Subject: Flexible element for our 100 A busbar trunking

We make low-power busbar trunking for workshops and shops. On most sites a run has to pass a pillar or a corner that isn't square, and our fitters wait weeks for a special elbow. We need a flexible busbar trunking element, without tap-off points, that one person can curve on site and fit between two standard lengths. We expect to sell about 3,000 a year and want a factory cost below 95 euros.

It takes up 1,000 mm, give or take 2, between joint middles. It should turn at least 90 degrees to either side on a radius of 65 mm or less. It stands on edge and is hung only near its joints. It may weigh up to 3 kg, since the fitter is on a ladder, and the joint may be at most 50 mm deep, screws undone, to clear our wall recess. Pushing a joint together should take less than 150 N.

Electrically it carries three phases, neutral and earth: 100 A at 35 C, 500 V, 6 kV impulse, to IEC 61439-6. Behind the fuse it must survive 14 kA peak and 1.4 kA for one second. Protection is IP55, and plastics must be V0.

One end plugs into our standard socket; the other must offer the same socket to the next length. Our casing is a hat section of 0.8 mm sheet, 92 mm high and 27.5 deep, with a front face 77 high. The four bars are plain, 10 x 3 mm, with their 10 mm width running front to back. They are 13 mm apart, neutral on top, centred 14.5 mm behind the front face, with tips 27 mm short of the joint's middle. The casing has M4 nuts 78 mm from the joint's middle and 67 mm apart, behind a 1 mm earth strap that lies on its front face. Its key windows are on the attached casing drawing.

The designer's answer:

**What the brief comes down to**

The element must be limp sideways, stiff on edge, and exact at both ends. Three load cases size it.
- Fault: conductors 13 mm apart repel with 2e-7 x 14,000² / 0.013 = 3,015 N/m.
- Hanging: at the 3 kg limit the moment at mid-span is 3 x 9.81 x 1 / 8 = 3.7 Nm.
- Jointing: four bars are pushed into sprung contacts by hand.

**Bending round a pillar**

1. *A chain of short tubes, not a bellows.* A rubber bellows soft enough to curve by hand also sags on edge, and nothing stops it from kinking. Tubular links on upright pivots bend only sideways. Their pins stand about 88 mm apart in height, so 3.7 Nm puts only 42 N on each.

2. *Pitch 14.8 mm, swing 15 degrees.* At 15 degrees a radius of 65 mm allows a pitch of 65 x 2 sin 7.5° = 17 mm. I take 14.8, which gives 57 mm. Six pivots make 90 degrees. Fifty links, a centre link and two end pieces of 122.6 mm fill the length: 51 x 14.8 + 2 x 122.6 = 1,000 mm.

3. *Moulded PA6 V0 links.* A steel skin of 0.8 mm, 208 mm round and 755 mm long, weighs 1.0 kg before any overlap or pivot. Moulding also forms pins, snap ears and cable guides in one piece, without rivets. One mould makes 150,000 links a year, which serves the cost aim. The links face outward from a centre link with two plug ends, so one collar design serves both ends.

4. *A spigot inside a bell.* The spigot stays covered as the joint swings, and a shoulder on it stops the bell's mouth. At the installed length each pin bears on its eye, so the chain takes a pull at once.

**Carrying 100 A through the bend**

5. *Insulated stranded cable.* A solid 10 x 3 bar would bend across its 10 mm width: 5/65 = 7.7% strain, no use for repeated curving. Bare flexible copper would need 52 moving joints sealed to IP55. Silicone-insulated cable leaves bare copper only at the ends. At 25 mm² it runs at 4 A/mm².

6. *All cables on the pivot plane.* Side by side across the bend, the outer two of four cables would differ by 39 x π/2 = 61 mm over a quarter turn. Stacked in height they stay equal.

7. *Rungs in every link.* Each takes 3,015 x 0.0148 = 45 N in a fault, but the centre link's, 20.4 mm from its neighbours, takes 62 N. That rung of 6 x 1.6 mm over 11 mm sees 62 x 11/8 / (6 x 1.6²/6) = 33 MPa. The ways, 10.8 x 11.4 mm, pass a finished terminal, so welding is done on the bench.

8. *A separate earth.* Plastic links don't conduct, so a 16 mm² cable joins the two steel ends, on M6 terminals that face the open back.

**Meeting the standard lengths**

9. *Blades.* Silvered copper, 10 x 3 mm, held in a glass-filled insulator by a joggle behind the wall and staked lugs in front. The staking notches leave 8.4 x 3 = 25.2 mm², still as much as the cable.

10. *Contacts.* The neighbour's bars are plain, so pairs of copper jaws grip them. Copper relaxes when warm, so stainless clips supply the force: about 60 N with a bar in place.

11. *The socket.* Two 0.8 mm steel pressings make a sleeve with flared mouths. Captive M4 screws clamp it to an earth strap on each casing, which locks and earths the joint; the contact faces must be kept free of paint. Hand knobs 12 mm tall in place of the 2.8 mm heads would make the joint 54 mm deep with the screws undone, so a key is needed.

12. *Sealing only round bare copper.* A ribbed silicone plug closes each insulator round its cables. Foam 6 mm thick is pressed to 4 mm between insulator and junction block, and the block's lid is welded on. The rest drains.

**How 3,000 a year are made**

- Links, collars, insulators, clamps, block and lid: injection moulded, with drafted cores and slides for pins, eyes and slots.
- Casing channels: stamped and bent from galvanised DX51D. Holes near bends are drilled afterwards.
- Earth straps, blades, jaws and clips: stamped from strip. Blades and jaws are then silvered.
- Sleeve: laser-cut blanks, pressed and trimmed. This avoids blanking dies at 3,000 a year.
- Cable and cover seals: compression moulded. Foam seals: die cut.
- Bought: cable, M4 weld nuts, captive screws with retainers, 2.9 x 13 tapping screws, and M6 bosses, ring lugs, bolts and conical washers.

**Order of assembly**

1. Weld the sleeve, paint it, and fit its captive screws and cover seals.
2. Weld a blade to each end of the four pole cables; crimp the earth lugs.
3. Thread on the centre link, then links and collars outward, snapping each home.
4. Fit the cable seals and insulators, then stake the blades. The lugs make them 11.6 mm wide, too wide for the links.
5. Pull the chain taut and press in the cable clamps.
6. Grease the jaws' contacts, load jaws and clips into the block, weld the lid, stick on the foam and push the block onto the right-hand blades.
7. Lay on the channels with their nuts, straps and bosses. Drive the collar screws, head the insulators' studs and bolt the earth lugs.
8. Slide the right end into the sleeve, tighten its two screws and test.

**Verdict on each target**

- Length 1,000 ± 2 mm: nominal met when taut; a push can close 50 x 0.2 + 2 x 0.25 = 10.5 mm of play, so the fitting instructions must have it pulled taut. The sum over 52 pivots is to be measured.
- 90 degrees either way, radius 65 mm: met, 57 mm at the stops; the hand force to curve the cables is to be tested.
- Hung near its joints: when straight, a pin carries 42 N for good; the ears' creep and the sag from their play are to be worked out, and the curved element is to be tested.
- Fitted by one person: missed. If one end is let go, the drop can put 2 x 127 = 254 N on a pin, and the collar's section for that load has still to be worked out.
- Mass 3 kg: met, rated 2.3 kg; my own estimate is nearer 2.5.
- Joint depth 50 mm: met, 45.1 mm with screws out.
- Jointing below 150 N: to be tested. Sliding takes about 4 x 2 x 60 x 0.2 = 96 N, but as 8 degree slopes finish spreading the jaws the push peaks at 4 x 2 x 60 x tan(8° + 11.3°) = 168 N. The contacts are therefore greased; friction of 0.1 would bring the peak to 4 x 2 x 60 x tan(8° + 5.7°) = 117 N. That leaves 33 N for the drag of the detents and the cover seal, where 10 degree slopes would leave 15 N. The blades' tips are bevelled to this slope, but the next length's bars are plain: on contacts with 45 degree flanks they would take 4 x 2 x 60 x tan(45° + 5.7°) = 587 N even when greased, so the jaws' contacts have the 8 degree slope themselves, on the side where a bar comes in.
- 100 A at 35 C: to be tested; the loss is estimated at 30 W.
- 500 V, 6 kV, IEC 61439-6: to be tested. Blades lie 10 mm apart and at least 7.9 mm from the channel, but at the left end the lowest blade's tail is only 2.5 mm from the earth lug, with the insulator's wall between. The clips lie 3.4 mm from the housing, with the lid between, so its weld matters.
- Fault current: not shown; the centre rung's 33 MPa has to be set against the strength of warm, moist PA6, and the whole element is to be tested.
- IP55: to be tested. The barrier surrounds only the bare live parts; water may enter the chain and casing. The socket's outer foam needs a face 52 mm from the joint's middle on the next length, which the buyer has yet to confirm.
- V0: met by the grades of the moulded plastics; the cable and cover seals still need a V0 grade.
- Casing, bars and nuts: met, built to the given sizes. The key windows, 12 mm long and centred 20 and 42 mm from the joint's middle, must still be compared with the casing drawing.
- Cost below 95 euros: not costed; parts, tools and labour must be priced before release. The shared link, common end pieces, stock cable and laser-cut blanks serve it.

Four weak spots stay open. Held level by one end, the element puts an estimated 127 N on a pin and strains the collar by an estimated 2.9%, so it must be carried by both ends. A lone fitter on a ladder will let go of one, and the sudden drop can double that load, so the collar needs a heavier section, to be worked out for the drop and proved by letting go of one end of the level element; its ears may snap on harder. Forcing it past its stops overloads the ears, so ears and stops must be sized for a fitter's pull on the free end. Nothing in the chain holds a curve; the fixed neighbours hold only its ends, so I must ask the buyer whether the part between may shift. The earth is dependable only once the joint screws are tight. The bars touch before that, so the fitting instructions must keep the run dead until every joint screw is tight and the earth's continuity has been measured.

The model that follows doesn't have the heavier collar, the ears and stops sized for that pull, or the seals' V0 grades yet, and I hold back its release for them.

design.py (build123d, millimetres) builds the pieces and their assembly, and ends with product, the parts list, where each made piece names the folder of its shop programs. Its other words: bodies: what moves as one, the first standing still; joins: how the copies of a body hold; joints: a tree, each at 0 in the pose drawn; flexible: thin and springy; stops: copies that meet at the end of a range; order: each copy with the way it comes from, and how far; show: about six seconds of the product at work; stands: false if it is held, hung or bolted down; set: formed after fitting; limp: a chain's hinge; hosted: borne by the machine named in part_of; part_of: the larger machine; yearly: how many are made in a year; spec: the ratings, loads, sizes and flows of such a product; aside: pushed off its place meanwhile; harnesses: wires and cables with their ends, holds and runs, cut to length. Part 1 of 2:

FILE: design.py
"""Flexible busbar trunking element: 100 A, 500 V, 3L + N + PE, 1 m."""
from math import atan, cos, degrees, radians, sin, tan

from build123d import *


# The run. y = 0 is the plane of the pivots; the ends are measured from the middle of their joint.
LENGTH, HEIGHT, DEPTH = 1000, 92, 27.5
TOP, BACK = HEIGHT / 2, 9.5
WEB, STEP, SHOULDER = BACK - DEPTH, -4.5, 38.5
SHEET, WALL, DRAFT, PLAY, ROOT_R = 0.8, 2, 0.6, 0.3, 0.5
WEB_IN, STEP_IN = WEB + SHEET, STEP + SHEET
INSIDE, TOP_IN = SHOULDER - SHEET - PLAY, TOP - SHEET - PLAY
POLE_PITCH = 13
POLES = {net: (1.5 - i) * POLE_PITCH for i, net in enumerate(["N", "L1", "L2", "L3"])}
EARTH_Z = -31
WIRE_D, EARTH_WIRE_D = 8.9, 7.3  # 25 mm2 in silicone, good for 106 A among four, and 16 mm2

# Chain. A link is measured from its pins. At the installed length every pin bears on its eye, so the chain takes a pull at once.
LINKS, PITCH, SWING = 25, 14.8, 15
PIVOTS = [LENGTH / 2 + (i - LINKS - 0.5) * PITCH for i in range(2 * LINKS + 2)]
SLAT_X, SLAT_L, SLAT_Y, SLAT_Z, LINK_WALL = 10.1, 11.4, 8.75, 43.2, 1.4
SPIGOT_X, SPIGOT_Y, SPIGOT_Z, BELL_X, BELL_Y = -2, 6.7, 43.8, 6, SLAT_Y - LINK_WALL
EAR_Z, EAR_R, TAB_L, TAB_Y, TAB_Z = 44, 7, 5.8, 8, 42
STOP_X, STOP_Y, BORE_Y, BORE_R, RUNG_X, RUNG_L, RUNG_T = 3.25, 8.1, 5.5, 1, 1.8, 6, 1.6
EYE_D, PIN_D, PIN_H, TONGUE_D = 7, 6.75, 1.2, 8.4
EYE_SHIFT = (EYE_D - PIN_D) / 2
PIN_RAMP_L, PIN_RAMP_H, LEAD_L, LEAD_H = 6.5, 1.1, 1, 0.5

# Channel and earth strap. The tips of two channels butt and end the jointing stroke.
TIP_X, CHANNEL_L, RAMP_X, RAMP_END, RAMP_ANGLE, RAMP_Z = 0.1, 116, 111, 120.5, 33, 36.5
GUIDE_L, GUIDE_H = 4, 1.5  # lead-ins of the channel and the junction block
NOTCH_L, NOTCH_MOUTH, NOTCH_FLOOR, NOTCH_R = 20, 36, 21.5, 5
KEYS, KEY_L, KEY_Z, KEY_DEPTH = [(42, 1), (20, -1)], 12, 32.5, 3
WINDOW_X, WINDOW_Z, WINDOW_L, WINDOW_H = 99, 32, 4, 6
DRAIN_X, DRAIN_Y, DRAIN_D = 54, -12.5, 4
MARK_X, MARK_L, MARK_W, MARK_DEPTH = 69, 70, 0.8, 0.2
STRAP_T, STRAP_X, STRAP_END, LEG_END, LEG_Y = 1, 71.5, 90.5, 87, -1
FOOT_X, FOOT_END, FOOT_Z, CORNER_Z, SLOT_Z = 88.5, 94.5, 45, 35.5, 41.2
FORK_X, FORK_Z, FORK_D = 76, 26.5, 6.5
NUT_X, NUT_Z, NUT_D, NUT_H, NUT_PILOT = 78, 33.5, 7, 3.2, 5.5  # clear of the bend
STUD_X, STUD_Z, STUD_D, STUD_HOLE, STUD_HEAD, STUD_ROOM = 89, 30, 3, 3.4, 4.6, 5.2
SCREW_X, SCREW_Z, SCREW_HOLE, SCREW_PILOT, BOSS_D = 111.5, 42, 3.1, 2.3, 6  # clear of the bend

# Earth terminal for a tinned ring lug DIN 46234 6-16. It faces the open back, in line with the wire
BOSS_X, BOSS_Z, EARTH_BOSS_D, EARTH_BOSS_H, LUG_D, LUG_T = 66, -31.8, 10, 13, 11, 1.2
EARTH_D, EARTH_L, EARTH_TAP, EARTH_HEAD, EARTH_KEY, WASHER_T = 6, 10, 10, 10, 5, 1

BLADE_X, BLADE_Y, BLADE_W, BLADE_T, BEVEL, BEVEL_ANGLE = 27, -3.5, 10, 3, 0.8, 8
FACE_X, PLATE_X, TUNNEL_X, SEAL_X, COLLAR_X = 52, 54.5, 57.5, 99, 105
JOGGLE_X, JOGGLE, JOGGLE_ANGLE, TAIL_END = TUNNEL_X + PLAY, 2.8, 30, 76
STAKE_L, STAKE_H = 1.5, 0.8
WING_T, SLIP, RIM_W, RIM_T = 3.5, 0.25, 18.5, 1.5
POCKET_H, TUNNEL_Y, BODY_Y = POLE_PITCH - WALL, (-9.2, 6.5), (-11.5, BACK)
BODY_Z = 2 * POLE_PITCH + WALL / 2
GLAND_Y, GLAND_Z, GLAND_R, GLAND_T = (-9.7, 7.5), 25.5, 1.5, 5
GLAND_RIB, GLAND_SLOPE, GLAND_SQUEEZE = 0.7, 35, 0.3
FOAM_T, FOAM_GAP, FOAM_Y = 6, 4, (-15, 8)

# Collar and cable clamp
FLOOR_X, APRON_X, COLLAR_END, COLLAR_Y, APRON_T, CHEEK_X, CHEEK_Y = CHANNEL_L + PLAY, 119.5, 126, -11, 1, 117, -12.5
ROOM_Z, SKIRT_X, EARTH_WAY = 35.9, 93, (27.3, 35.7)
CLAMP_T, CLAMP_Y, CLAMP_SQUEEZE, CLAMP_PINCH, CLAMP_LEAD = 4, 7, 0.7, 1.3, 4
CLAMP_X = COLLAR_X + WALL + (CLAMP_T + SLIP) / 2

# Junction block
JAW_W, JAW_T, JAW_X, FLARE_X, FLARE, JAW_R = 12, 1.5, 45.3, 41.8, 20, 3
BLOCK_X, FLOOR_Y, LID_Y, LID_STEP = FACE_X - FOAM_GAP, BLADE_Y - JAW_W / 2 - PLAY, 8, 0.8
LID_T, RIDGE_W, RIDGE_H, RIDGE_ANGLE = 1.6, 0.8, 0.4, 40
KEY_H, ARM_L, SLIT, DETENT_ANGLE, NOSE_X, NOSE_H = 1.3, 24, 1.5, 30, 54, 0.9
CONTACT_X, CONTACT_L, CONTACT_W, CONTACT_H, POST_X, POST_L, POST_H = 34.5, 2, 5, 0.5, 22, 3, 3.3
CLIP_T, CLIP_L, CLIP_R, CLIP_Y, CLIP_ANGLE, LIP_ANGLE, CLIP_FREE = 0.6, 13, 2.4, 6.6, 4, 6, 1.2

# Joint sleeve, by its inside faces. The next length enters with play at the back; the screws draw its strap flat onto the cover.
COVER_X, COVER_WEB, COVER_SHOULDER, COVER_STEP, COVER_TOP, COVER_EDGE = 99, WEB - STRAP_T, 40.5, -6.3, 47.2, 6.5
HOUSING_X, HOUSING_BACK, HOUSING_TOP, RAIL_Y, RAIL_Z, RAIL_BEAD, RAIL_RUNOUT = 97, 10.3, COVER_TOP + SHEET, -10, 51.2, 1.5, 4
BEAD_X, BEAD_W, BEAD_H, BEAD_SIDE, BEAD_SLOPE, PRESS_R, TRIM = 88, 4, 2, 1.5, 50, 2.4, 20
LEDGE_X, LEDGE_H = 78, 1.2  # the strip under each rail, pressed into the cover's step
MOUTH_ANGLE = 14
NUBS, NUB_W, NUB_H, NUB_BARB = [(-34, 5.5), (0, 7), (34, 5.5)], 3, 0.8, 0.4
SEAL_W, SEAL_END, SEAL_SQUEEZE, SEAL_LEAD = 4, -12, 0.35, 1.5
SIGHT_L, SIGHT_H, SIGHT_Z = 10, 4.2, 36.5
END_NOTCHES, END_NOTCH_L, END_NOTCH_H = [(-1, 10), (-1, -14), (1, 20.5), (1, -3.5)], 4, 7
RETAINER_HOLE, KNURL_D, KNURL_L = 6, 6.06, 0.7
RETAINER_D, RETAINER_H = 8, 4.2  # tall enough to take in the screw's thread
JOINT_D, JOINT_PITCH, JOINT_L, JOINT_THREAD, JOINT_WAIST, BACKED_OUT = 4, 0.7, 10, 4, 3, 5.2
JOINT_HEAD, JOINT_HEAD_H, JOINT_KEY, JOINT_WASHER = 7, 2.2, 2.5, 0.6
NUTS = [(i * NUT_X, j * NUT_Z) for i in (-1, 1) for j in (1, -1)]
PEEPS, PEEP_D = [(i * FORK_X, j * FORK_Z) for i in (-1, 1) for j in (1, -1)], 1.5
SIDES = (1, -1)


def across(x):
    """The plane (y, z) at x; it faces right."""
    return Plane.YZ.offset(x)


def upright(y):
    """The plane (x, z) at y; it faces the front."""
    return Plane.XZ.offset(-y)


def level(z):
    return Plane.XY.offset(z)


def pad(plane, u, v, depth, taper=0, mode=Mode.ADD):
    """Extrudes the rectangle that spans u and v; a single number spans both sides of the middle."""
    u, v = (s if isinstance(s, tuple) else (-s, s) for s in (u, v))
    with BuildSketch(plane) as sketch:
        with Locations((sum(u) / 2, sum(v) / 2)):
            Rectangle(abs(u[1] - u[0]), abs(v[1] - v[0]))
    extrude(sketch.sketch, abs(depth), dir=plane.z_dir * depth, taper=taper, mode=mode)


def about(middle, size):
    return middle - size / 2, middle + size / 2


def both_sides(half):
    return [(u, -v) for u, v in reversed(half)] + half


def bent(plane, line, thickness, radius):
    """The section of a strip that is bent along its middle line."""
    with BuildSketch(plane) as section:
        with BuildLine():
            FilletPolyline(line, radius=radius + thickness / 2)
        trace(line_width=thickness)
    return section.sketch.clean()


# Middle lines of the bent pieces
HALF = SHEET / 2
CHANNEL_LINE = both_sides([(WEB + HALF, SHOULDER - HALF), (STEP + HALF, SHOULDER - HALF),
                           (STEP + HALF, TOP - HALF), (BACK, TOP - HALF)])
RAMP_ROOT = RAMP_X - 1
RAMP_LINE = [(RAMP_ROOT, WEB + HALF), (RAMP_X, WEB + HALF),
             (RAMP_END, WEB + HALF + (RAMP_END - RAMP_X) * tan(radians(RAMP_ANGLE)))]
MITRE = [(RAMP_ROOT, WEB + 2.5 * SHEET), (CHANNEL_L, WEB + 2.5 * SHEET + (CHANNEL_L - RAMP_X) * tan(radians(RAMP_ANGLE)))]
STRAP_Y, STRAP_Z, FOOT_Y = WEB - STRAP_T / 2, SHOULDER + PLAY + STRAP_T / 2, STEP - PLAY - STRAP_T / 2
LEG_LINE = both_sides([(STRAP_Y, STRAP_Z), (LEG_Y, STRAP_Z)])
FOOT_LINE = both_sides([(STRAP_Y, STRAP_Z), (FOOT_Y, STRAP_Z), (FOOT_Y, FOOT_Z)])
FOOT_ROOT, RELIEF_Y = WEB + 3 * STRAP_T, FOOT_Y - 2.5 * STRAP_T
BLADE_LINE = [(BLADE_X, 0), (JOGGLE_X, 0), (JOGGLE_X + JOGGLE / tan(radians(JOGGLE_ANGLE)), -JOGGLE), (TAIL_END, -JOGGLE)]
JAW_Z = (BLADE_T + JAW_T) / 2 + CONTACT_H
JAW_HALF = [(FLARE_X, JAW_Z), (JAW_X, JAW_Z + (JAW_X - FLARE_X) * tan(radians(FLARE)))]
JAW_LINE = [(-x, z) for x, z in reversed(JAW_HALF)] + JAW_HALF
# Until the next length goes in, a jaw rests on its one blade and on the far post.
# All springs are drawn as they sit on empty jaws; a blade spreads each leg 0.4 further
JAW_SLOPE = (BLADE_T / 2 + CONTACT_H - POST_H / 2) / (CONTACT_X + POST_X + POST_L / 2)
CLIP_Z = JAW_Z + (JAW_T + CLIP_T) / 2 - 2 * CONTACT_X * JAW_SLOPE
CLIP_LINE = both_sides([(CLIP_Y, CLIP_Z + (CLIP_Y - BLADE_Y) * tan(radians(CLIP_ANGLE))), (BLADE_Y, CLIP_Z),
                        (BLADE_Y - JAW_W / 2, CLIP_Z + JAW_W / 2 * tan(radians(LIP_ANGLE)))])


def make_spigot(root):
    """The narrow end of a link, with a pin at top and bottom."""
    with BuildPart() as spigot:
        with BuildSketch(level(SPIGOT_Z)):
            Circle(PIN_D / 2)
        extrude(amount=PIN_H)
        with BuildSketch(Plane.XZ):  # the pin's top slopes as the lifted ear does
            with Locations((-PIN_D / 2, SPIGOT_Z + PIN_H)):
                Polygon((0, 0), (0, -PIN_RAMP_H), (PIN_RAMP_L, 0), align=None)
        extrude(amount=PIN_D, both=True, mode=Mode.SUBTRACT)
        with BuildSketch(level(SPIGOT_Z)):
            Circle(TONGUE_D / 2)
        extrude(amount=-WALL)
        mirror(about=Plane.XY)
        pad(across(root), SPIGOT_Y, SPIGOT_Z, SPIGOT_X - root, DRAFT)
        pad(across(root), STOP_Y, SLAT_Z - PLAY, STOP_X - root, DRAFT)  # ends the swing of the next bell
        pad(across(SPIGOT_X), BORE_Y, SPIGOT_Z - WALL, root - SPIGOT_X, DRAFT, Mode.SUBTRACT)
    return spigot.part


def make_rungs(x):
    """Rounded rungs keep the conductors apart against fault forces; their ways, 10.8 x 11.4, pass a welded blade."""
    with BuildPart() as rungs:
        with BuildSketch(Plane.XZ):
            with Locations((x, 0)), GridLocations(0, POLE_PITCH, 1, len(POLES) + 1):
                SlotOverall(RUNG_L, RUNG_T)
        extrude(amount=BORE_Y + PLAY, both=True)
    return rungs.part


def make_ear(root, pivot):
    """A free arm that snaps over the next pin. The eye's far rim takes a pull, the round nose a push."""
    with BuildPart() as ear:
        with BuildSketch(level(EAR_Z)):
            with Locations((root, 0)):
                Rectangle(pivot - root, 2 * EAR_R, align=(Align.MIN, Align.CENTER))
                Rectangle(LINK_WALL + ROOT_R, 2 * TAB_Y, align=(Align.MIN, Align.CENTER))
            with Locations([(root + LINK_WALL + ROOT_R, side * (EAR_R + ROOT_R)) for side in SIDES]):
                Circle(ROOT_R, mode=Mode.SUBTRACT)
            with Locations((pivot, 0)):
                Circle(EAR_R)
            with Locations((pivot - EYE_SHIFT, 0)):
                Circle(EYE_D / 2, mode=Mode.SUBTRACT)
            split(bisect_by=across(root))
        extrude(amount=TOP - EAR_Z)
        draft(ear.faces().sort_by(Axis.Z)[0], across(pivot), DRAFT)
        with BuildSketch(Plane.XZ):  # lead-in for the pin
            with Locations((pivot + EAR_R, EAR_Z)):
                Polygon((0, 0), (0, LEAD_H), (-LEAD_L, 0), align=None)
        extrude(amount=EAR_R, both=True, mode=Mode.SUBTRACT)
    return ear.part


def make_link():
    root, mouth = SLAT_X - TAB_L / 2, across(SLAT_X + SLAT_L / 2)
    with BuildPart() as link:
        pad(across(root), BACK, (TAB_Z, TOP), TAB_L)
        mirror(about=Plane.XY)
        for side in SIDES:
            pad(across(SLAT_X), SLAT_Y, SLAT_Z, side * SLAT_L / 2, DRAFT)
        pad(across(BELL_X), SPIGOT_Y, SPIGOT_Z, root - BELL_X)
        # the bell, open up to the ears where the next spigot swings
        pad(mouth, BELL_Y, SPIGOT_Z - LINK_WALL + 0.1, BELL_X - mouth.origin.X, DRAFT, Mode.SUBTRACT)
        pad(mouth, BELL_Y, EAR_Z, root + LINK_WALL - mouth.origin.X, DRAFT, Mode.SUBTRACT)
        for side in SIDES:  # slits free the ears from the tabs
            pad(across(root + LINK_WALL), TAB_Y, (side * SLAT_Z, side * TOP), TAB_L, mode=Mode.SUBTRACT)
        pad(across(0), SPIGOT_Y - PLAY, SLAT_Z - PLAY, BELL_X, mode=Mode.SUBTRACT)
        add(make_spigot(BELL_X))
        fillet([link.edges().sort_by_distance((BELL_X, side * BORE_Y, 0))[0] for side in SIDES], BORE_R)
        add(make_rungs(RUNG_X))
        with Locations(Rot(), Rot(X=180)):
            add(make_ear(root, PITCH))
    return link.part


def make_centre_link():
    band = PITCH / 2 - SLAT_X + SLAT_L / 2
    with BuildPart() as link:
        pad(across(0), SLAT_Y, SLAT_Z, -band, DRAFT)
        pad(across(0), SPIGOT_Y - PLAY, SLAT_Z - PLAY, -band, mode=Mode.SUBTRACT)
        with Locations((-PITCH / 2, 0)):
            add(make_spigot(PITCH / 2))
        mirror(about=Plane.YZ)
        add(make_rungs(0))
    return link.part


def make_collar():
    floor, front = FLOOR_X + LINK_WALL, -BACK
    mouth = PIVOTS[0] - PITCH + SLAT_X + SLAT_L / 2
    with BuildPart() as collar:
        pad(across(FLOOR_X), BACK, (TAB_Z, TOP), TAB_L)
        pad(across(floor), TAB_Y, (SLAT_Z, TOP), TAB_L, mode=Mode.SUBTRACT)
        pad(upright(front + PLAY), (CHEEK_X, mouth), (SHOULDER, SLAT_Z), front + PLAY - COLLAR_Y)
        pad(upright(COLLAR_Y), (CHEEK_X, COLLAR_END), (SHOULDER, SLAT_Z), COLLAR_Y - CHEEK_Y)
        for y in (STEP_IN, BACK):  # screw boss on two ribs
            with BuildSketch(upright(0)):
                with Locations((SCREW_X, SCREW_Z)):
                    Circle(BOSS_D / 2)
                    Rectangle(BOSS_D / 2, BOSS_D, align=(Align.CENTER, Align.MAX))
                    Rectangle(BOSS_D, BOSS_D / 2, align=(Align.MAX, Align.CENTER))
                    Circle(SCREW_PILOT / 2, mode=Mode.SUBTRACT)
            extrude(amount=abs(y), dir=(0, y, 0), taper=DRAFT)
        chamfer(collar.faces().sort_by_distance((SCREW_X, STEP, SCREW_Z + 2))[0].outer_wire().edges(), HALF)
        mirror(about=Plane.XY)
        for y in (front, BACK):
            pad(upright(0), (COLLAR_X - PLAY, floor), INSIDE, -y, DRAFT)
            pad(upright(0), (FLOOR_X, floor + 1), SLAT_Z, -y, DRAFT)
        for y, z in [(WEB_IN + PLAY, INSIDE), (STEP_IN + PLAY, TOP_IN), (BACK, TOP_IN)]:  # a wall shuts the channel
            pad(upright(0), (COLLAR_X - PLAY, COLLAR_X + WALL), z, -y, DRAFT)
        pad(across(COLLAR_X), DEPTH, TOP, -WALL, mode=Mode.SUBTRACT)
        pad(across(floor), (front, BACK), SLAT_Z, mouth - floor)
        pad(across(APRON_X), (COLLAR_Y, front), SLAT_Z, mouth - APRON_X)
        pad(across(mouth), (COLLAR_Y, COLLAR_Y + APRON_T), SLAT_Z, COLLAR_END - mouth)
        pad(across(mouth), BELL_Y, EAR_Z, floor - mouth, DRAFT, Mode.SUBTRACT)
        pad(across(mouth), BELL_Y, ROOM_Z, COLLAR_X + WALL - mouth, DRAFT, Mode.SUBTRACT)
        pad(upright(front), about(CLAMP_X, CLAMP_T + SLIP), ROOM_Z, front + BORE_Y, mode=Mode.SUBTRACT)  # for the clamp
        for z in POLES.values():
            pad(across(COLLAR_X), BORE_Y, about(z, POCKET_H), WALL, mode=Mode.SUBTRACT)
        for side in SIDES:  # a way for the earth lug, and a skirt that shuts the back as far as the sleeve
            pad(across(COLLAR_X), LUG_D / 2 + PLAY, tuple(side * z for z in EARTH_WAY), WALL, mode=Mode.SUBTRACT)
            pad(across(COLLAR_X), (BACK - WALL, BACK), (side * (BODY_Z + PLAY), side * (TOP_IN - PLAY)), SKIRT_X - COLLAR_X, DRAFT)
        with Locations(Rot(), Rot(X=180)):
            add(make_ear(FLOOR_X, PIVOTS[0]))
    return collar.part


def make_cable_clamp():
    """A comb whose round seats squeeze each wire's insulation. It shuts the collar's spare way; the channel keeps it in."""
    with BuildPart() as clamp:
        pad(across(-CLAMP_T / 2), (WEB_IN + PLAY, CLAMP_Y), ROOM_Z - PLAY, CLAMP_T)
        with BuildSketch(across(0)):
            for z, d in [*[(z, WIRE_D) for z in POLES.values()], (EARTH_Z, EARTH_WIRE_D)]:
                throat = (d - CLAMP_PINCH) / 2
                with Locations((0, z)):
                    Circle((d - CLAMP_SQUEEZE) / 2)
                    Polygon(both_sides([(CLAMP_Y, d / 2), (CLAMP_Y - CLAMP_LEAD, throat), (0, throat)]), align=None)
        extrude(amount=CLAMP_T, both=True, mode=Mode.SUBTRACT)
        fillet(clamp.faces().filter_by(Plane.YZ).edges(), PLAY)
    return clamp.part


def make_channel(hand):
    """Mating section of the trunking system, 92 x 27.5. The hands differ in their key windows."""
    with BuildPart() as channel:
        extrude(bent(across(TIP_X), CHANNEL_LINE, SHEET, SHEET), CHANNEL_L - TIP_X, dir=(1, 0, 0))
        with BuildSketch():
            Polygon((RAMP_ROOT, WEB), (CHANNEL_L, WEB), *reversed(MITRE), align=None)
            Polygon((TIP_X, BACK), (TIP_X, BACK - GUIDE_H), (TIP_X + GUIDE_L, BACK), align=None)
        extrude(amount=TOP, both=True, mode=Mode.SUBTRACT)
        extrude(bent(level(0), RAMP_LINE, SHEET, SHEET), RAMP_Z, both=True)
        with BuildSketch(upright(WEB)) as cuts:
            Polygon(both_sides([(NOTCH_L, NOTCH_FLOOR), (TIP_X, NOTCH_MOUTH)]), align=None)
            fillet(cuts.vertices().group_by(Axis.X)[-1], NOTCH_R)
            with Locations([(WINDOW_X, side * WINDOW_Z) for side in SIDES]):
                Rectangle(WINDOW_L, WINDOW_H)
            with Locations([(STUD_X, side * STUD_Z) for side in SIDES]):
                Circle(STUD_HOLE / 2)
            with Locations([(NUT_X, side * NUT_Z) for side in SIDES]):
                Circle(NUT_PILOT / 2)
        extrude(amount=-SHEET, mode=Mode.SUBTRACT)
        pad(upright(WEB), about(MARK_X, MARK_W), MARK_L / 2, -MARK_DEPTH, mode=Mode.SUBTRACT)
        for x, side in KEYS:
            pad(upright(WEB), about(x, KEY_L), (hand * side * KEY_Z, hand * side * TOP), -KEY_DEPTH, mode=Mode.SUBTRACT)
        for side in SIDES:
            pad(upright(STEP - 2 * SHEET), (STRAP_X - PLAY, LEG_END + PLAY), (side * INSIDE, side * SLOT_Z),
                -3 * SHEET, mode=Mode.SUBTRACT)
            with Locations(upright(STEP) * Pos(SCREW_X, side * SCREW_Z)):
                Hole(SCREW_HOLE / 2, SHEET)
            with Locations((DRAIN_X, DRAIN_Y, side * SHOULDER)):
                Hole(DRAIN_D / 2, SHEET)
    return channel.part


def make_left_channel():
    return make_channel(1)


def make_right_channel():
    return make_channel(-1)


def make_earth_strap():
    with BuildPart() as strap:
        extrude(bent(across(FOOT_X), FOOT_LINE, STRAP_T, STRAP_T), FOOT_END - FOOT_X, dir=(1, 0, 0))
        pad(upright(FOOT_ROOT), (STRAP_END, FOOT_END), TOP, DEPTH, mode=Mode.SUBTRACT)
        extrude(bent(across(STRAP_X), LEG_LINE, STRAP_T, STRAP_T), FOOT_X - STRAP_X, dir=(1, 0, 0))
        pad(upright(RELIEF_Y), (LEG_END, FOOT_X), TOP, -DEPTH, mode=Mode.SUBTRACT)
        for side in SIDES:
            with BuildSketch(upright(WEB)):
                with Locations((STRAP_X, side * FORK_Z)):
                    SlotCenterToCenter(2 * (FORK_X - STRAP_X), FORK_D)
                with Locations((STRAP_END, side * STUD_Z)):
                    SlotCenterToCenter(2 * (STRAP_END - STUD_X), STUD_ROOM)
                with Locations((NUT_X, side * NUT_Z)):
                    Circle(NUT_PILOT / 2)
            extrude(amount=STRAP_T, mode=Mode.SUBTRACT)
            pad(upright(FOOT_ROOT), (FOOT_X, FOOT_END), (side * CORNER_Z, side * TOP), DEPTH, mode=Mode.SUBTRACT)
    return strap.part


def make_blade(staked=True):
    """The strands are lap-welded on the tail, which is joggled to bring them onto the blade's middle plane."""
    with BuildPart() as blade:
        extrude(bent(upright(0), BLADE_LINE, BLADE_T, BLADE_T), BLADE_W / 2, both=True)
        chamfer(blade.edges().filter_by(Axis.Z).group_by(Axis.X)[0], BLADE_T / 2)
        with BuildSketch(Plane.XZ):
            with Locations((BLADE_X, BLADE_T / 2)):
                Polygon((0, 0), (0, -BEVEL), (BEVEL / tan(radians(BEVEL_ANGLE)), 0), align=None)
            mirror(about=Plane.XZ)
        extrude(amount=BLADE_W, both=True, mode=Mode.SUBTRACT)
        if staked:  # a fork that slides along the blade raises a lug on each edge, to carry the jointing push
            for x, rise, mode in [(PLATE_X, STAKE_H, Mode.ADD), (PLATE_X - STAKE_L, -STAKE_H, Mode.SUBTRACT)]:
                with BuildSketch():
                    with Locations((x, BLADE_W / 2)):
                        Polygon((0, 0), (0, rise), (-STAKE_L, 0), align=None)
                    mirror(about=Plane.XZ)
                extrude(amount=BLADE_T / 2, both=True, mode=mode)
    return blade.part


def gland_outline(x, squeeze):
    with BuildSketch(across(x)) as outline:
        with Locations((sum(GLAND_Y) / 2, 0)):
            RectangleRounded(GLAND_Y[1] - GLAND_Y[0] + 2 * squeeze, 2 * (GLAND_Z + squeeze), GLAND_R + squeeze)
    return outline.sketch


def make_tunnel():
    """The room for one weld. It narrows to the blade's slot; two ramps lead the tip in, and one seats the joggle."""
    slot_w, slot_z, end_z = BLADE_W + PLAY, (BLADE_T + SLIP) / 2, POCKET_H / 2 - ROOT_R
    with BuildPart() as tunnel:
        for x, y, z in [(TUNNEL_X, about(BLADE_Y, slot_w), end_z), (SEAL_X, TUNNEL_Y, POCKET_H / 2)]:
            with BuildSketch(across(x)):
                Polygon(both_sides([(y[1], z), (y[0], z)]), align=None)
        loft()
        with BuildSketch(upright(BLADE_Y)):
            with Locations((TUNNEL_X, slot_z)):
                Polygon((0, 0), (end_z / tan(radians(JOGGLE_ANGLE)), end_z), (0, end_z), align=None)
            mirror(about=Plane.XZ)
        extrude(amount=WALL / 2, both=True, mode=Mode.SUBTRACT)
        pad(across(TUNNEL_X), about(BLADE_Y, slot_w), slot_z, PLATE_X - TUNNEL_X)
        pad(across(PLATE_X), about(BLADE_Y, RIM_W - 2 * RIM_T), (POLE_PITCH - RIM_T) / 2, FACE_X - PLATE_X)
    return tunnel.part


def make_end_insulator(staked=True):
    parting, rough = WEB_IN + WING_T, (PLATE_X - PLAY, COLLAR_X + PLAY)
    head = (STUD_HEAD, SHEET) if staked else (STUD_D, SHEET * (STUD_HEAD / STUD_D) ** 2)
    with BuildPart() as insulator:
        pad(upright(parting), (PLATE_X, COLLAR_X), (BODY_Z - WALL - PLAY, INSIDE - PLAY), WING_T, DRAFT)
        pad(upright(WEB_IN), about(WINDOW_X, WINDOW_L - PLAY), about(WINDOW_Z, WINDOW_H - PLAY), SHEET)
        for y, d, h in [(WEB_IN, STUD_D, SHEET), (WEB, *head)]:
            with BuildSketch(upright(y)):
                with Locations((STUD_X, STUD_Z)):
                    Circle(d / 2)
            extrude(amount=h)
        mirror(about=Plane.XY)
        pad(upright(parting), rough, BODY_Z, parting - BODY_Y[1], DRAFT)
        pad(upright(parting), (PLATE_X + WALL, CHANNEL_L), BODY_Z - WALL - PLAY, parting - BODY_Y[0], DRAFT, Mode.SUBTRACT)
        with BuildSketch():  # the back follows the tunnels
            Polygon((rough[0], BLADE_Y + BLADE_W / 2 + WALL), (SEAL_X, BODY_Y[1]), (rough[0], BODY_Y[1]), align=None)
        extrude(amount=TOP, both=True, mode=Mode.SUBTRACT)
        pad(upright(parting), (rough[0], PLATE_X + WALL), INSIDE - PLAY, parting - BODY_Y[1], DRAFT)  # bulkhead
        pad(across(PLATE_X), DEPTH, TOP, COLLAR_X - PLATE_X, mode=Mode.INTERSECT)
        pad(across(PLATE_X), about(BLADE_Y, RIM_W), 2 * POLE_PITCH + RIM_T / 2, FACE_X - PLATE_X)  # narrow rims press the foam
        for side in SIDES:  # room for the earth lug and the nuts
            for x, z, d in [(about(BOSS_X, LUG_D), -BOSS_Z, LUG_D + PLAY), ((BOSS_X, NUT_X + NUT_D / 2 + 1), NUT_Z, NUT_D + WALL)]:
                pad(upright(WEB_IN), x, (side * (z - d / 2), side * TOP), WEB_IN - BACK, -DRAFT, Mode.SUBTRACT)
        extrude(gland_outline(SEAL_X, 0), COLLAR_X - SEAL_X, taper=-DRAFT, mode=Mode.SUBTRACT)
        tunnel = make_tunnel()
        with Locations([(0, 0, z) for z in POLES.values()]):
            add(tunnel, mode=Mode.SUBTRACT)
    return insulator.part


def make_cable_seal():
    """A plug in the insulator's mouth. Two ribs seal on its wall and the holes on the wires; the collar keeps it in."""
    with BuildPart() as seal:
        extrude(gland_outline(0, 0), GLAND_T)
        for x in about(GLAND_T / 2, GLAND_T / 2):
            extrude(gland_outline(x, GLAND_RIB), GLAND_T / 4, both=True, taper=GLAND_SLOPE)
        with Locations([across(0) * Pos(0, z) for z in POLES.values()]):
            Hole(WIRE_D / 2 - GLAND_SQUEEZE)
        chamfer([edge for face in seal.faces().filter_by(Plane.YZ) for edge in face.inner_wires().edges()], ROOT_R)
    return seal.part


def make_joint_seal():
    with BuildPart() as seal:
        pad(across(0), FOAM_Y, BODY_Z + PLAY, FOAM_T)
        for z in POLES.values():
            pad(across(0), about(BLADE_Y, BLADE_W + 2 * PLAY), about(z, BLADE_T + 2 * PLAY), FOAM_T, mode=Mode.SUBTRACT)
    return seal.part


def make_junction_block():
    parting, edge = WEB_IN + WALL, INSIDE - PLAY
    with BuildPart() as block:
        pad(upright(parting), BLOCK_X, BODY_Z, parting - LID_Y)
        draft(block.faces().filter_by(Plane.XY), upright(parting), -DRAFT)
        with BuildSketch(upright(parting)):  # the flange's nose leads the next channel on, up and across
            Polygon(both_sides([(NOSE_X, edge - GUIDE_H), (NOSE_X - GUIDE_L, edge), (-BLOCK_X, edge)]), align=None)
        extrude(amount=WALL)
        with BuildSketch():
            Polygon((BLOCK_X, WEB_IN), (NOSE_X, WEB_IN), (NOSE_X, WEB_IN + NOSE_H), align=None)
        extrude(amount=TOP, both=True, mode=Mode.SUBTRACT)
        pad(upright(WEB_IN), BLOCK_X - WALL, BODY_Z - WALL, WEB_IN - FLOOR_Y + WALL, DRAFT, Mode.SUBTRACT)
        for z in POLES.values():
            pad(upright(LID_Y), BLOCK_X - WALL, about(z, POCKET_H), LID_Y - FLOOR_Y, DRAFT, Mode.SUBTRACT)
            pad(across(-BLOCK_X), about(BLADE_Y, BLADE_W + 2 * PLAY), about(z, BLADE_T + 2 * PLAY), 2 * BLOCK_X, mode=Mode.SUBTRACT)
            for side in SIDES:  # pointed posts part a sprung pair of jaws as it goes in, and keep it open
                post = about(side * POST_X, POST_L), about(z, POST_H)
                pad(upright(FLOOR_Y), *post, WALL - JAW_W, DRAFT)
                extrude(block.faces().sort_by_distance((side * POST_X, FLOOR_Y + JAW_W - WALL, z))[0], WALL, taper=FLARE)
        for x, side in KEYS:  # a lug in its own channel, a sprung detent for the next one
            key_z, tip = (side * (KEY_Z + PLAY), side * edge), x + KEY_L / 2
            pad(upright(WEB_IN), about(-x, KEY_L - PLAY), key_z, KEY_H)
            pad(upright(parting), (tip - ARM_L, tip + SLIT), (key_z[0] - side * SLIT, key_z[0]), WALL, mode=Mode.SUBTRACT)
            pad(upright(parting), (tip, tip + SLIT), key_z, WALL, mode=Mode.SUBTRACT)
            with BuildSketch(level(key_z[0])):
                with Locations((x, WEB_IN - KEY_H / 2)):
                    Trapezoid(KEY_L - PLAY, KEY_H, DETENT_ANGLE, rotation=180)
            extrude(amount=key_z[1] - key_z[0])
            with BuildSketch(level(key_z[0])):  # its ramp starts behind the flange's face
                with Locations((tip, WEB_IN + SHEET)):
                    Polygon((0, 0), (-BLADE_T / tan(radians(DETENT_ANGLE)), -BLADE_T), (0, -BLADE_T), align=None)
            extrude(amount=key_z[1] - key_z[0], mode=Mode.SUBTRACT)
    return block.part


def make_block_lid():
    ribs = [x for side in SIDES for x in about(side * CONTACT_X, CLIP_L + 2 * PLAY + LINK_WALL)]
    with BuildPart() as lid:
        pad(upright(LID_Y), BLOCK_X, BODY_Z, -LID_T)
        # Energy directors run round every pocket. The lid is drawn standing on them, and sinks as they melt
        pad(upright(LID_Y), BLOCK_X - (WALL - RIDGE_W) / 2, 2 * POLE_PITCH + RIDGE_W / 2, RIDGE_H, RIDGE_ANGLE)
        for z in POLES.values():
            pad(upright(LID_Y), BLOCK_X - (WALL + RIDGE_W) / 2, about(z, POLE_PITCH - RIDGE_W), RIDGE_H, -RIDGE_ANGLE, Mode.SUBTRACT)
            pad(upright(LID_Y), BLOCK_X - WALL - PLAY / 2, about(z, POCKET_H - PLAY), LID_STEP)
            for x in ribs:  # ribs keep the jaws on the floor and the springs over the contacts
                pad(upright(LID_Y), about(x, LINK_WALL), about(z, POCKET_H - WALL), LID_Y - BLADE_Y - JAW_W / 2 - PLAY, DRAFT)
    return lid.part


def make_jaw():
    with BuildPart() as jaw:
        extrude(bent(upright(0), JAW_LINE, JAW_T, JAW_R), JAW_W / 2, both=True)
        for side in SIDES:  # embossed contacts, each with a long slope on its outer side, where a plain bar comes in
            for z, mode in [(BLADE_T / 2, Mode.ADD), (BLADE_T / 2 + JAW_T, Mode.SUBTRACT)]:
                for h in (0, CONTACT_H):
                    x = CONTACT_X - CONTACT_L / 2 - h, CONTACT_X + CONTACT_L / 2 + h / tan(radians(BEVEL_ANGLE))
                    with BuildSketch(level(z + h)):
                        with Locations((side * sum(x) / 2, 0)):
                            Rectangle(x[1] - x[0], CONTACT_W + 2 * h)
                loft(mode=mode)
    return jaw.part


def make_jaw_spring():
    with BuildPart() as spring:
        extrude(bent(across(0), CLIP_LINE, CLIP_T, CLIP_R), CLIP_L / 2, both=True)
    return spring.part


def beaded_form(section, skin):
    """The solid within a pressing's inside (skin 0) or outside: a plain middle, then a bead and a flared mouth at each end."""
    def outline(x, **form):
        with BuildSketch(across(x)) as sketch:
            Polygon(both_sides(section(**form)), align=None)
            fillet(sketch.vertices(), PRESS_R)
            if skin:
                offset(amount=skin)
        return sketch.sketch

    root_r, crest_r, slope = PRESS_R + SHEET - skin, PRESS_R + skin, radians(BEAD_SLOPE)
    run, rise = (root_r + crest_r) * sin(slope), (root_r + crest_r) * (1 - cos(slope))
    flank = [(run - root_r * sin(a), root_r * (1 - cos(a)) / rise) for a in (0, slope / 2, slope)]
    flank += [(crest_r * sin(a), 1 - crest_r * (1 - cos(a)) / rise) for a in (slope / 2, 0)]
    outlines = [outline(BEAD_X - BEAD_W / 2 - x, bead=bead) for x, bead in flank]
    middle, throat = outline(LEDGE_X, ledge=LEDGE_H), BEAD_X + BEAD_W / 2 + run
    mouth = [outline(throat), outline(throat + TRIM, flare=TRIM * tan(radians(MOUTH_ANGLE)))]
    with BuildPart() as form:
        loft(outlines)
        extrude(outlines[-1], BEAD_W / 2, dir=(1, 0, 0))
        mirror(about=across(BEAD_X))
        loft(mouth)
        loft([middle, outlines[0]])
        extrude(middle, LEDGE_X, dir=(-1, 0, 0))
        mirror(about=Plane.YZ)
    return form.part


def cover_section(bead=0, flare=0, ledge=0):
    out, shoulder, top = bead * BEAD_H + flare, COVER_SHOULDER + bead * BEAD_SIDE + flare, COVER_TOP + flare
    step = COVER_STEP - out - ledge
    return [(COVER_WEB - out, shoulder), (step, shoulder), (step, top), (COVER_EDGE + TRIM, top)]


def housing_section(bead=0, flare=0, ledge=0):
    top = HOUSING_TOP + bead * RAIL_BEAD + flare
    return [(HOUSING_BACK + bead * BEAD_H + flare, top), (RAIL_Y, top), (RAIL_Y, RAIL_Z + TRIM), (RAIL_Y - TRIM, RAIL_Z + TRIM)]


SIGHTS = [(end * x, side * SIGHT_Z) for x, side in KEYS for end in SIDES]


def make_joint_cover():
    with BuildPart() as cover:
        add(beaded_form(cover_section, SHEET))
        add(beaded_form(cover_section, 0), mode=Mode.SUBTRACT)
        with BuildSketch(upright(COVER_EDGE)):
            Rectangle(2 * COVER_X, 2 * RAIL_Z)
            with Locations([(end * COVER_X, z) for end, z in END_NOTCHES]):
                Rectangle(2 * END_NOTCH_L, END_NOTCH_H, mode=Mode.SUBTRACT)
            with Locations(SIGHTS):
                Rectangle(SIGHT_L, SIGHT_H, mode=Mode.SUBTRACT)
            with Locations(NUTS):
                Circle(RETAINER_HOLE / 2, mode=Mode.SUBTRACT)
            with Locations(PEEPS):
                Circle(PEEP_D / 2, mode=Mode.SUBTRACT)
            for z, length in NUBS:
                with Locations([(end * BEAD_X, z) for end in SIDES]):
                    SlotOverall(length, NUB_W, rotation=90, mode=Mode.SUBTRACT)
        extrude(amount=2 * DEPTH, mode=Mode.INTERSECT)
    return cover.part


def make_joint_housing():
    with BuildPart() as housing:
        add(beaded_form(housing_section, SHEET))
        add(beaded_form(housing_section, 0), mode=Mode.SUBTRACT)
        pad(across(-HOUSING_X), (RAIL_Y - 1, DEPTH), RAIL_Z, 2 * HOUSING_X, mode=Mode.INTERSECT)
        with BuildSketch():  # the rails' lips run out at the ends
            with Locations((HOUSING_X, RAIL_Y)):
                Polygon((-RAIL_RUNOUT, 0), (0, -RAIL_RUNOUT), (0, RAIL_RUNOUT), align=None)
            mirror(about=Plane.YZ)
        extrude(amount=HEIGHT, both=True, mode=Mode.SUBTRACT)
    return housing.part


def make_cover_seal():
    """A dust lip on the earth strap. Water is kept from the live copper by the cable seals and the joint seals."""
    crest, lip_y, lip_z = COVER_WEB - BEAD_H, COVER_WEB + SEAL_SQUEEZE, STRAP_Z + STRAP_T / 2 - SEAL_SQUEEZE
    with BuildPart() as seal:
        with BuildSketch(across(0)) as section:
            Polygon(both_sides([(crest, COVER_SHOULDER + BEAD_SIDE), (SEAL_END, COVER_SHOULDER + BEAD_SIDE)]), align=None)
            Polygon(both_sides([(lip_y, lip_z), (SEAL_END, lip_z)]), align=None, mode=Mode.SUBTRACT)
            fillet([v for v in section.vertices() if v.X < WEB], PRESS_R)
        extrude(amount=SEAL_W / 2, both=True)
        flanks = seal.faces().filter_by(Plane.YZ).edges().filter_by_position(Axis.Y, lip_y - PLAY, SEAL_END - PLAY)
        chamfer(flanks.filter_by_position(Axis.Z, -lip_z - PLAY, lip_z + PLAY), SEAL_LEAD)
        for y, height, barb in [(crest, SHEET, 0), (crest - SHEET, NUB_H, NUB_BARB)]:  # nubs button through the cover
            with BuildSketch(upright(y)):
                for z, length in NUBS:
                    with Locations((0, z)):
                        SlotOverall(length + 2 * barb, NUB_W + 2 * barb, rotation=90)
            extrude(amount=height)
    return seal.part


def make_weld_nut():
    with BuildPart() as nut:
        for d, h in [(NUT_D, NUT_H), (NUT_PILOT, -SHEET)]:
            with BuildSketch():
                Circle(d / 2)
            extrude(amount=h)
        chamfer(nut.edges().sort_by(Axis.Z)[-1], SHEET)
        Hole(JOINT_D / 2)
    return nut.part


def make_screw_retainer():
    with BuildPart() as retainer:
        for d, h in [(RETAINER_D, RETAINER_H), (KNURL_D, -KNURL_L)]:
            with BuildSketch():
                Circle(d / 2)
            extrude(amount=h)
        with BuildSketch(level(RETAINER_H - JOINT_L + JOINT_THREAD)):
            Circle(JOINT_D / 2 + PLAY)
        extrude(amount=BACKED_OUT, mode=Mode.SUBTRACT)
        Hole(JOINT_WAIST / 2 + SLIP)  # the lip that keeps the screw
    return retainer.part


def make_joint_screw():
    with BuildPart() as screw:
        for z, d, h in [(0, RETAINER_D, JOINT_WASHER), (JOINT_WASHER, JOINT_HEAD, JOINT_HEAD_H),
                        (0, JOINT_WAIST, -JOINT_L), (-JOINT_L, JOINT_D, JOINT_THREAD)]:
            with BuildSketch(level(z)):
                Circle(d / 2)
            extrude(amount=h)
        fillet(screw.edges().sort_by(Axis.Z)[-1], JOINT_HEAD_H / 2)
        chamfer(screw.edges().sort_by(Axis.Z)[0], ROOT_R)
        with BuildSketch(level(JOINT_WASHER + JOINT_HEAD_H)):
            RegularPolygon(JOINT_KEY / 2, 6, major_radius=False)
        extrude(amount=ROOT_R - JOINT_HEAD_H, mode=Mode.SUBTRACT)
    return screw.part


def make_collar_screw(d=2.9, length=13, head_d=5.5, head_h=2.4, point=2.3):
    with BuildPart() as screw:
        with BuildSketch(Plane.XZ) as half:
            Polygon((0, -length), (PLAY, -length), (d / 2, point - length), (d / 2, 0),
                    (head_d / 2, 0), (head_d / 2, head_h), (0, head_h), align=None)
            fillet(half.vertices().group_by(Axis.Y)[-1].sort_by(Axis.X)[-1], head_h / 2)
        revolve(axis=Axis.Z)
        with BuildSketch(level(head_h)):
            Rectangle(d, d / 4)
            Rectangle(d / 4, d)
        extrude(amount=-head_h / 2, mode=Mode.SUBTRACT)
    return screw.part


def make_earth_boss():
    with BuildPart() as boss:
        Cylinder(EARTH_BOSS_D / 2, EARTH_BOSS_H, align=(Align.CENTER, Align.CENTER, Align.MAX))
        Hole(EARTH_D / 2, EARTH_TAP)
    return boss.part


def make_earth_bolt():
    with BuildPart() as bolt:
        Cylinder(EARTH_HEAD / 2, EARTH_D, align=(Align.CENTER, Align.CENTER, Align.MIN))
        Cylinder(EARTH_D / 2, EARTH_L, align=(Align.CENTER, Align.CENTER, Align.MAX))
        with BuildSketch(level(EARTH_D)):
            RegularPolygon(EARTH_KEY / 2, 6, major_radius=False)
        extrude(amount=-EARTH_D / 2, mode=Mode.SUBTRACT)
    return bolt.part


def make_spring_washer():
    with BuildPart() as washer:
        Cylinder(EARTH_HEAD / 2, WASHER_T, align=(Align.CENTER, Align.CENTER, Align.MIN))
        Hole((EARTH_D + PLAY) / 2)
    return washer.part


# Places
LEFT = Pos(0, 0, RAIL_Z)
JOINT = LEFT * Pos(LENGTH, 0, 0)
ENDS = [LEFT, JOINT * Rot(0, 180, 0)]
FRONT, REAR = Rot(90, 0, 0), Rot(-90, 0, 0)
LUG_Y = WEB_IN + EARTH_BOSS_H
JAW_REST = Pos(0, BLADE_Y, -JAW_SLOPE * CONTACT_X) * Rot(0, degrees(atan(JAW_SLOPE)), 0)
JAW_PAIR = [JAW_REST, Pos(0, 2 * BLADE_Y, 0) * Rot(180, 0, 0) * JAW_REST]


def at(end, x, y, z):
    """A point of the left (0) or right (1) end."""
    return [LENGTH - x if end else x, y, RAIL_Z + z]

if __name__ == "__main__":
    link, collar, strap, insulator = make_link(), make_collar(), make_earth_strap(), make_end_insulator()
    blade, jaw, jaw_spring = make_blade(), make_jaw(), make_jaw_spring()
    cable_seal, joint_seal, cover_seal = make_cable_seal(), make_joint_seal(), make_cover_seal()
    clamp, weld_nut, retainer, joint_screw = make_cable_clamp(), make_weld_nut(), make_screw_retainer(), make_joint_screw()
    earth_bolt, earth_boss, washer, collar_screw = make_earth_bolt(), make_earth_boss(), make_spring_washer(), make_collar_screw()
    poles = [Pos(0, 0, z) for z in POLES.values()]
    assembly = Compound(children=[
        *[LEFT * Pos(x, 0, 0) * link for x in PIVOTS[:LINKS]],  # Link
        LEFT * Pos(LENGTH / 2, 0, 0) * make_centre_link(),  # Centre link-1
        *[LEFT * Pos(x, 0, 0) * Rot(0, 0, 180) * link for x in PIVOTS[-LINKS:]],  # Link
        *[end * collar for end in ENDS],  # Collar
        ENDS[0] * make_left_channel(),  # Left channel-1
        ENDS[1] * make_right_channel(),  # Right channel-1
        *[end * strap for end in ENDS],  # Earth strap
        *[end * insulator for end in ENDS],  # End insulator
        *[pole * end * Pos(0, BLADE_Y, 0) * blade for end in ENDS for pole in poles],  # Blade
        *[end * Pos(SEAL_X, 0, 0) * cable_seal for end in ENDS],  # Cable seal
        *[Pos(*at(end, CLAMP_X, 0, 0)) * clamp for end in (0, 1)],  # Cable clamp
        JOINT * make_junction_block(),  # Junction block-1
        JOINT * Pos(0, RIDGE_H, 0) * make_block_lid(),  # Block lid-1
        *[JOINT * pole * rest * jaw for pole in poles for rest in JAW_PAIR],  # Jaw
        *[JOINT * pole * Pos(side * CONTACT_X, 0, 0) * jaw_spring for pole in poles for side in SIDES],  # Jaw spring
        *[JOINT * Pos(x, 0, 0) * joint_seal for x in (-BLOCK_X - FOAM_T, BLOCK_X)],  # Joint seal
        JOINT * make_joint_cover(),  # Joint cover-1
        JOINT * make_joint_housing(),  # Joint housing-1
        *[JOINT * Pos(x, 0, 0) * cover_seal for x in (-BEAD_X, BEAD_X)],  # Cover seal
        *[JOINT * Pos(x, COVER_WEB - SHEET, z) * FRONT * retainer for x, z in NUTS],  # Screw retainer
        *[JOINT * Pos(x, COVER_WEB - SHEET - RETAINER_H, z) * FRONT * joint_screw for x, z in NUTS],  # Joint screw
        *[end * Pos(NUT_X, WEB_IN, s * NUT_Z) * REAR * weld_nut for end in ENDS for s in SIDES],  # Weld nut
        *[end * Pos(SCREW_X, STEP, s * SCREW_Z) * FRONT * collar_screw for end in ENDS for s in SIDES],  # Collar screw
        *[Pos(*at(end, BOSS_X, LUG_Y, BOSS_Z)) * REAR * earth_boss for end in (0, 1)],  # Earth boss
        *[Pos(*at(end, BOSS_X, LUG_Y + LUG_T, BOSS_Z)) * REAR * washer for end in (0, 1)],  # Spring washer
        *[Pos(*at(end, BOSS_X, LUG_Y + LUG_T + WASHER_T, BOSS_Z)) * REAR * earth_bolt for end in (0, 1)],  # Earth bolt
    ])


def copies(piece, first, count=1):
    return [f"{piece}-{first + i}" for i in range(count)]


def put(names, way, travel):
    return {"put": names, "from": way, "travel": travel}


FROM_LEFT, FROM_RIGHT, FROM_FRONT, FROM_BACK, UP = [-1, 0, 0], [1, 0, 0], [0, -1, 0], [0, 1, 0], [0, 0, 1]
OUTWARD, CHANNELS = [FROM_LEFT, FROM_RIGHT], ["Left channel-1", "Right channel-1"]
CHAIN = ["Collar-1", *copies("Link", 1, LINKS), "Centre link-1", *copies("Link", LINKS + 1, LINKS), "Collar-2"]
BODIES = ["left end", *[f"link {i}" for i in range(1, 2 * LINKS + 2)], "right end"]
BENDS = [f"bend {i + 1}" for i in range(len(PIVOTS))]
FREE_SCREWS = {"upper screw": (3, NUT_Z), "lower screw": (4, -NUT_Z)}  # they clamp and earth the next length
CAPTIVE_SCREW = "captive panel screw M4x10 with conical washer, in a knurled press-in retainer with a friction ring"


def end_copies(end):
    counts = {"Collar": 1, "Earth strap": 1, "End insulator": 1, "Blade": 4, "Cable seal": 1, "Cable clamp": 1, "Weld nut": 2,
              "Collar screw": 2, "Earth boss": 1, "Spring washer": 1, "Earth bolt": 1}
    return [CHANNELS[end]] + [name for piece, n in counts.items() for name in copies(piece, end * n + 1, n)]


def thread_on(end):
    """Links and collar go one by one over that end's blades and lug, and along the wires until they snap."""
    way, names = OUTWARD[end][0], CHAIN[LINKS + 2:] if end else CHAIN[LINKS::-1]
    return [{"put": [name], "path": [[way * (x - SEAL_X), 0, 0], [0, BLADE_Y, 0], [way * SEAL_X, 0, 0]]}
            for name, x in zip(names, PIVOTS[LINKS::-1])]


def contact_steps(pole):
    """Each pair of jaws gets its springs on a mandrel, and goes into the block as a set."""
    return [{"group": f"contact {pole + 1}", "steps": [{"put": copies("Jaw", 2 * pole + 1, 2)},
                                                       put(copies("Jaw spring", 2 * pole + 1, 2), FROM_BACK, 25)]},
            put([f"@contact {pole + 1}"], FROM_BACK, 25)]


def channel_steps(end):
    return [{"group": f"casing {end + 1}", "steps": [{"put": [CHANNELS[end]]}, put(copies("Weld nut", 2 * end + 1, 2), FROM_BACK, 30),
                                                     put(copies("Earth strap", end + 1), FROM_FRONT, 35),
                                                     put(copies("Earth boss", end + 1), FROM_BACK, 30)]},
            put([f"@casing {end + 1}"], FROM_FRONT, 40),
            put(copies("Collar screw", 2 * end + 1, 2), FROM_FRONT, 30)]


def harness(net, z, wire, ends, lead):
    """One wire, finished on the bench with both its terminals. It is clamped in each collar and lies loose between
    the rungs of the links; lead is its free length beyond a clamp."""
    clamps = copies("Cable clamp", 1, 2)
    holds = {name: {"by": name, "at": at(end, CLAMP_X, 0, z), "along": FROM_RIGHT, "after": name} for end, name in enumerate(clamps)}
    return {"name": net, "after": "Blade-8", "ends": dict(zip("ab", ends)), "holds": holds,
            "runs": [["a", lead, clamps[0], round(LENGTH - 2 * CLAMP_X, 1), clamps[1], lead, "b"]], "wires": [[net, "a.1", "b.1", *wire]]}


def conductor(pole, net, colour):
    # Each wire is welded singly, ultrasonically, before it is threaded; it is cut 12 longer at each end for the lap on the tail
    ends = [{"on": f"Blade-{4 * end + pole}", "by": "weld", "at": at(end, TAIL_END, BLADE_Y, POLES[net]), "out": OUTWARD[1 - end]} for end in (0, 1)]
    return harness(net, POLES[net], [f"25 mm2 silicone 600 V {colour}", 100], ends, 32.5)


def earth_link():
    ends = [{"on": f"Earth boss-{end + 1}", "by": "ring M6", "at": at(end, BOSS_X, LUG_Y, BOSS_Z),
             "out": OUTWARD[1 - end], "row": FROM_BACK, "after": f"Collar screw-{2 * end + 1}"} for end in (0, 1)]
    return harness("PE", EARTH_Z, ["16 mm2 flex green-yellow"], ends, 32.4)


def curve(*parts):
    """Joint angles along the chain, from (pivots, degrees each)."""
    return dict(zip(BENDS, [angle for count, angle in parts for _ in range(count)]))


product = {
    "name": "Flexible busbar trunking element, 100 A, 1 m",
    "yearly": 3000,
    "part_of": "busbar trunking run",
    "stands": False,  # the neighbouring lengths carry both ends and hold the curve
    "pieces": {
        "Link": {"folder": "link", "material": "PA6 V0", "finish": "white plastic"},
        "Centre link": {"folder": "centre_link", "material": "PA6 V0", "finish": "white plastic"},
        "Collar": {"folder": "collar", "material": "PA6 V0", "finish": "white plastic"},
        "Left channel": {"folder": "left_channel", "material": "galvanised steel DX51D", "finish": "white paint"},
        "Right channel": {"folder": "right_channel", "material": "galvanised steel DX51D", "finish": "white paint"},
        "Earth strap": {"folder": "earth_strap", "material": "galvanised steel DX51D", "finish": "white paint"},
        "End insulator": {"folder": "end_insulator", "material": "PA6-GF30 V0", "finish": "dark grey plastic", "set": True},
        "Blade": {"folder": "blade", "material": "copper ETP", "finish": "silver", "set": True},
        "Cable seal": {"folder": "cable_seal", "material": "silicone", "finish": "black rubber"},
        "Cable clamp": {"folder": "cable_clamp", "material": "PA6-GF30 V0", "finish": "dark grey plastic"},
        "Junction block": {"folder": "junction_block", "material": "PC V0", "finish": "light grey plastic"},
        "Block lid": {"folder": "block_lid", "material": "PC V0", "finish": "light grey plastic"},
        "Jaw": {"folder": "jaw", "material": "copper ETP", "finish": "silver"},  # under a film of contact grease
        "Jaw spring": {"folder": "jaw_spring", "material": "stainless spring steel 301", "finish": "stainless steel", "flexible": True},
        "Joint seal": {"folder": "joint_seal", "material": "foam", "finish": "black rubber"},  # closed-cell silicone, flame class V0
        "Joint cover": {"folder": "joint_cover", "material": "galvanised steel DX51D", "finish": "white paint"},
        "Joint housing": {"folder": "joint_housing", "material": "galvanised steel DX51D", "finish": "white paint"},
        "Cover seal": {"folder": "cover_seal", "material": "rubber EPDM", "finish": "white plastic"},
        "Weld nut": {"bought": "round weld nut M4", "material": "mild steel S235", "finish": "zinc steel", "grams": 0.7,
                     "threads": [{"male": False, "d": JOINT_D, "pitch": JOINT_PITCH, "from": [0, 0, NUT_H], "to": [0, 0, -SHEET]}]},
        "Screw retainer": {"bought": CAPTIVE_SCREW, "material": "cold-heading steel C10C", "finish": "zinc steel", "grams": 1.2},
        "Joint screw": {"bought": CAPTIVE_SCREW, "material": "bolt steel 23MnB4", "finish": "zinc steel", "grams": 1.5,  # tightened to 2 Nm
                        "hosted": True,  # the outer two go into the next length's nuts
                        "threads": [{"male": True, "d": JOINT_D, "pitch": JOINT_PITCH, "from": [0, 0, JOINT_THREAD - JOINT_L], "to": [0, 0, -JOINT_L]}]},
        "Collar screw": {"bought": "TAPPING 2.9x13"},
        "Earth boss": {"bought": "tapped weld boss M6, 10 x 13, tinned", "material": "mild steel S235", "finish": "zinc steel", "grams": 6,
                       "threads": [{"male": False, "d": EARTH_D, "pitch": 1, "from": [0, 0, 0], "to": [0, 0, -EARTH_TAP]}]},
        "Spring washer": {"bought": "conical spring washer M6, 10 x 1", "material": "spring steel", "finish": "zinc steel", "grams": 0.4},
        "Earth bolt": {"bought": "ISO4762 M6x10", "finish": "zinc steel"},  # class 8.8, zinc plated for the wet; tightened to 6 Nm
    },
    "bodies": {"left end": end_copies(0),
               **{body: [name] for body, name in zip(BODIES[1:-1], CHAIN[1:-1])},
               "right end": [*end_copies(1), "Junction block-1", "Block lid-1", "Joint cover-1", "Joint housing-1",
                             *copies("Jaw", 1, 8), *copies("Jaw spring", 1, 8), *copies("Joint seal", 1, 2),
                             *copies("Cover seal", 1, 2), *copies("Screw retainer", 1, 4), *copies("Joint screw", 1, 2)],
               **{name: copies("Joint screw", n) for name, (n, _) in FREE_SCREWS.items()}},
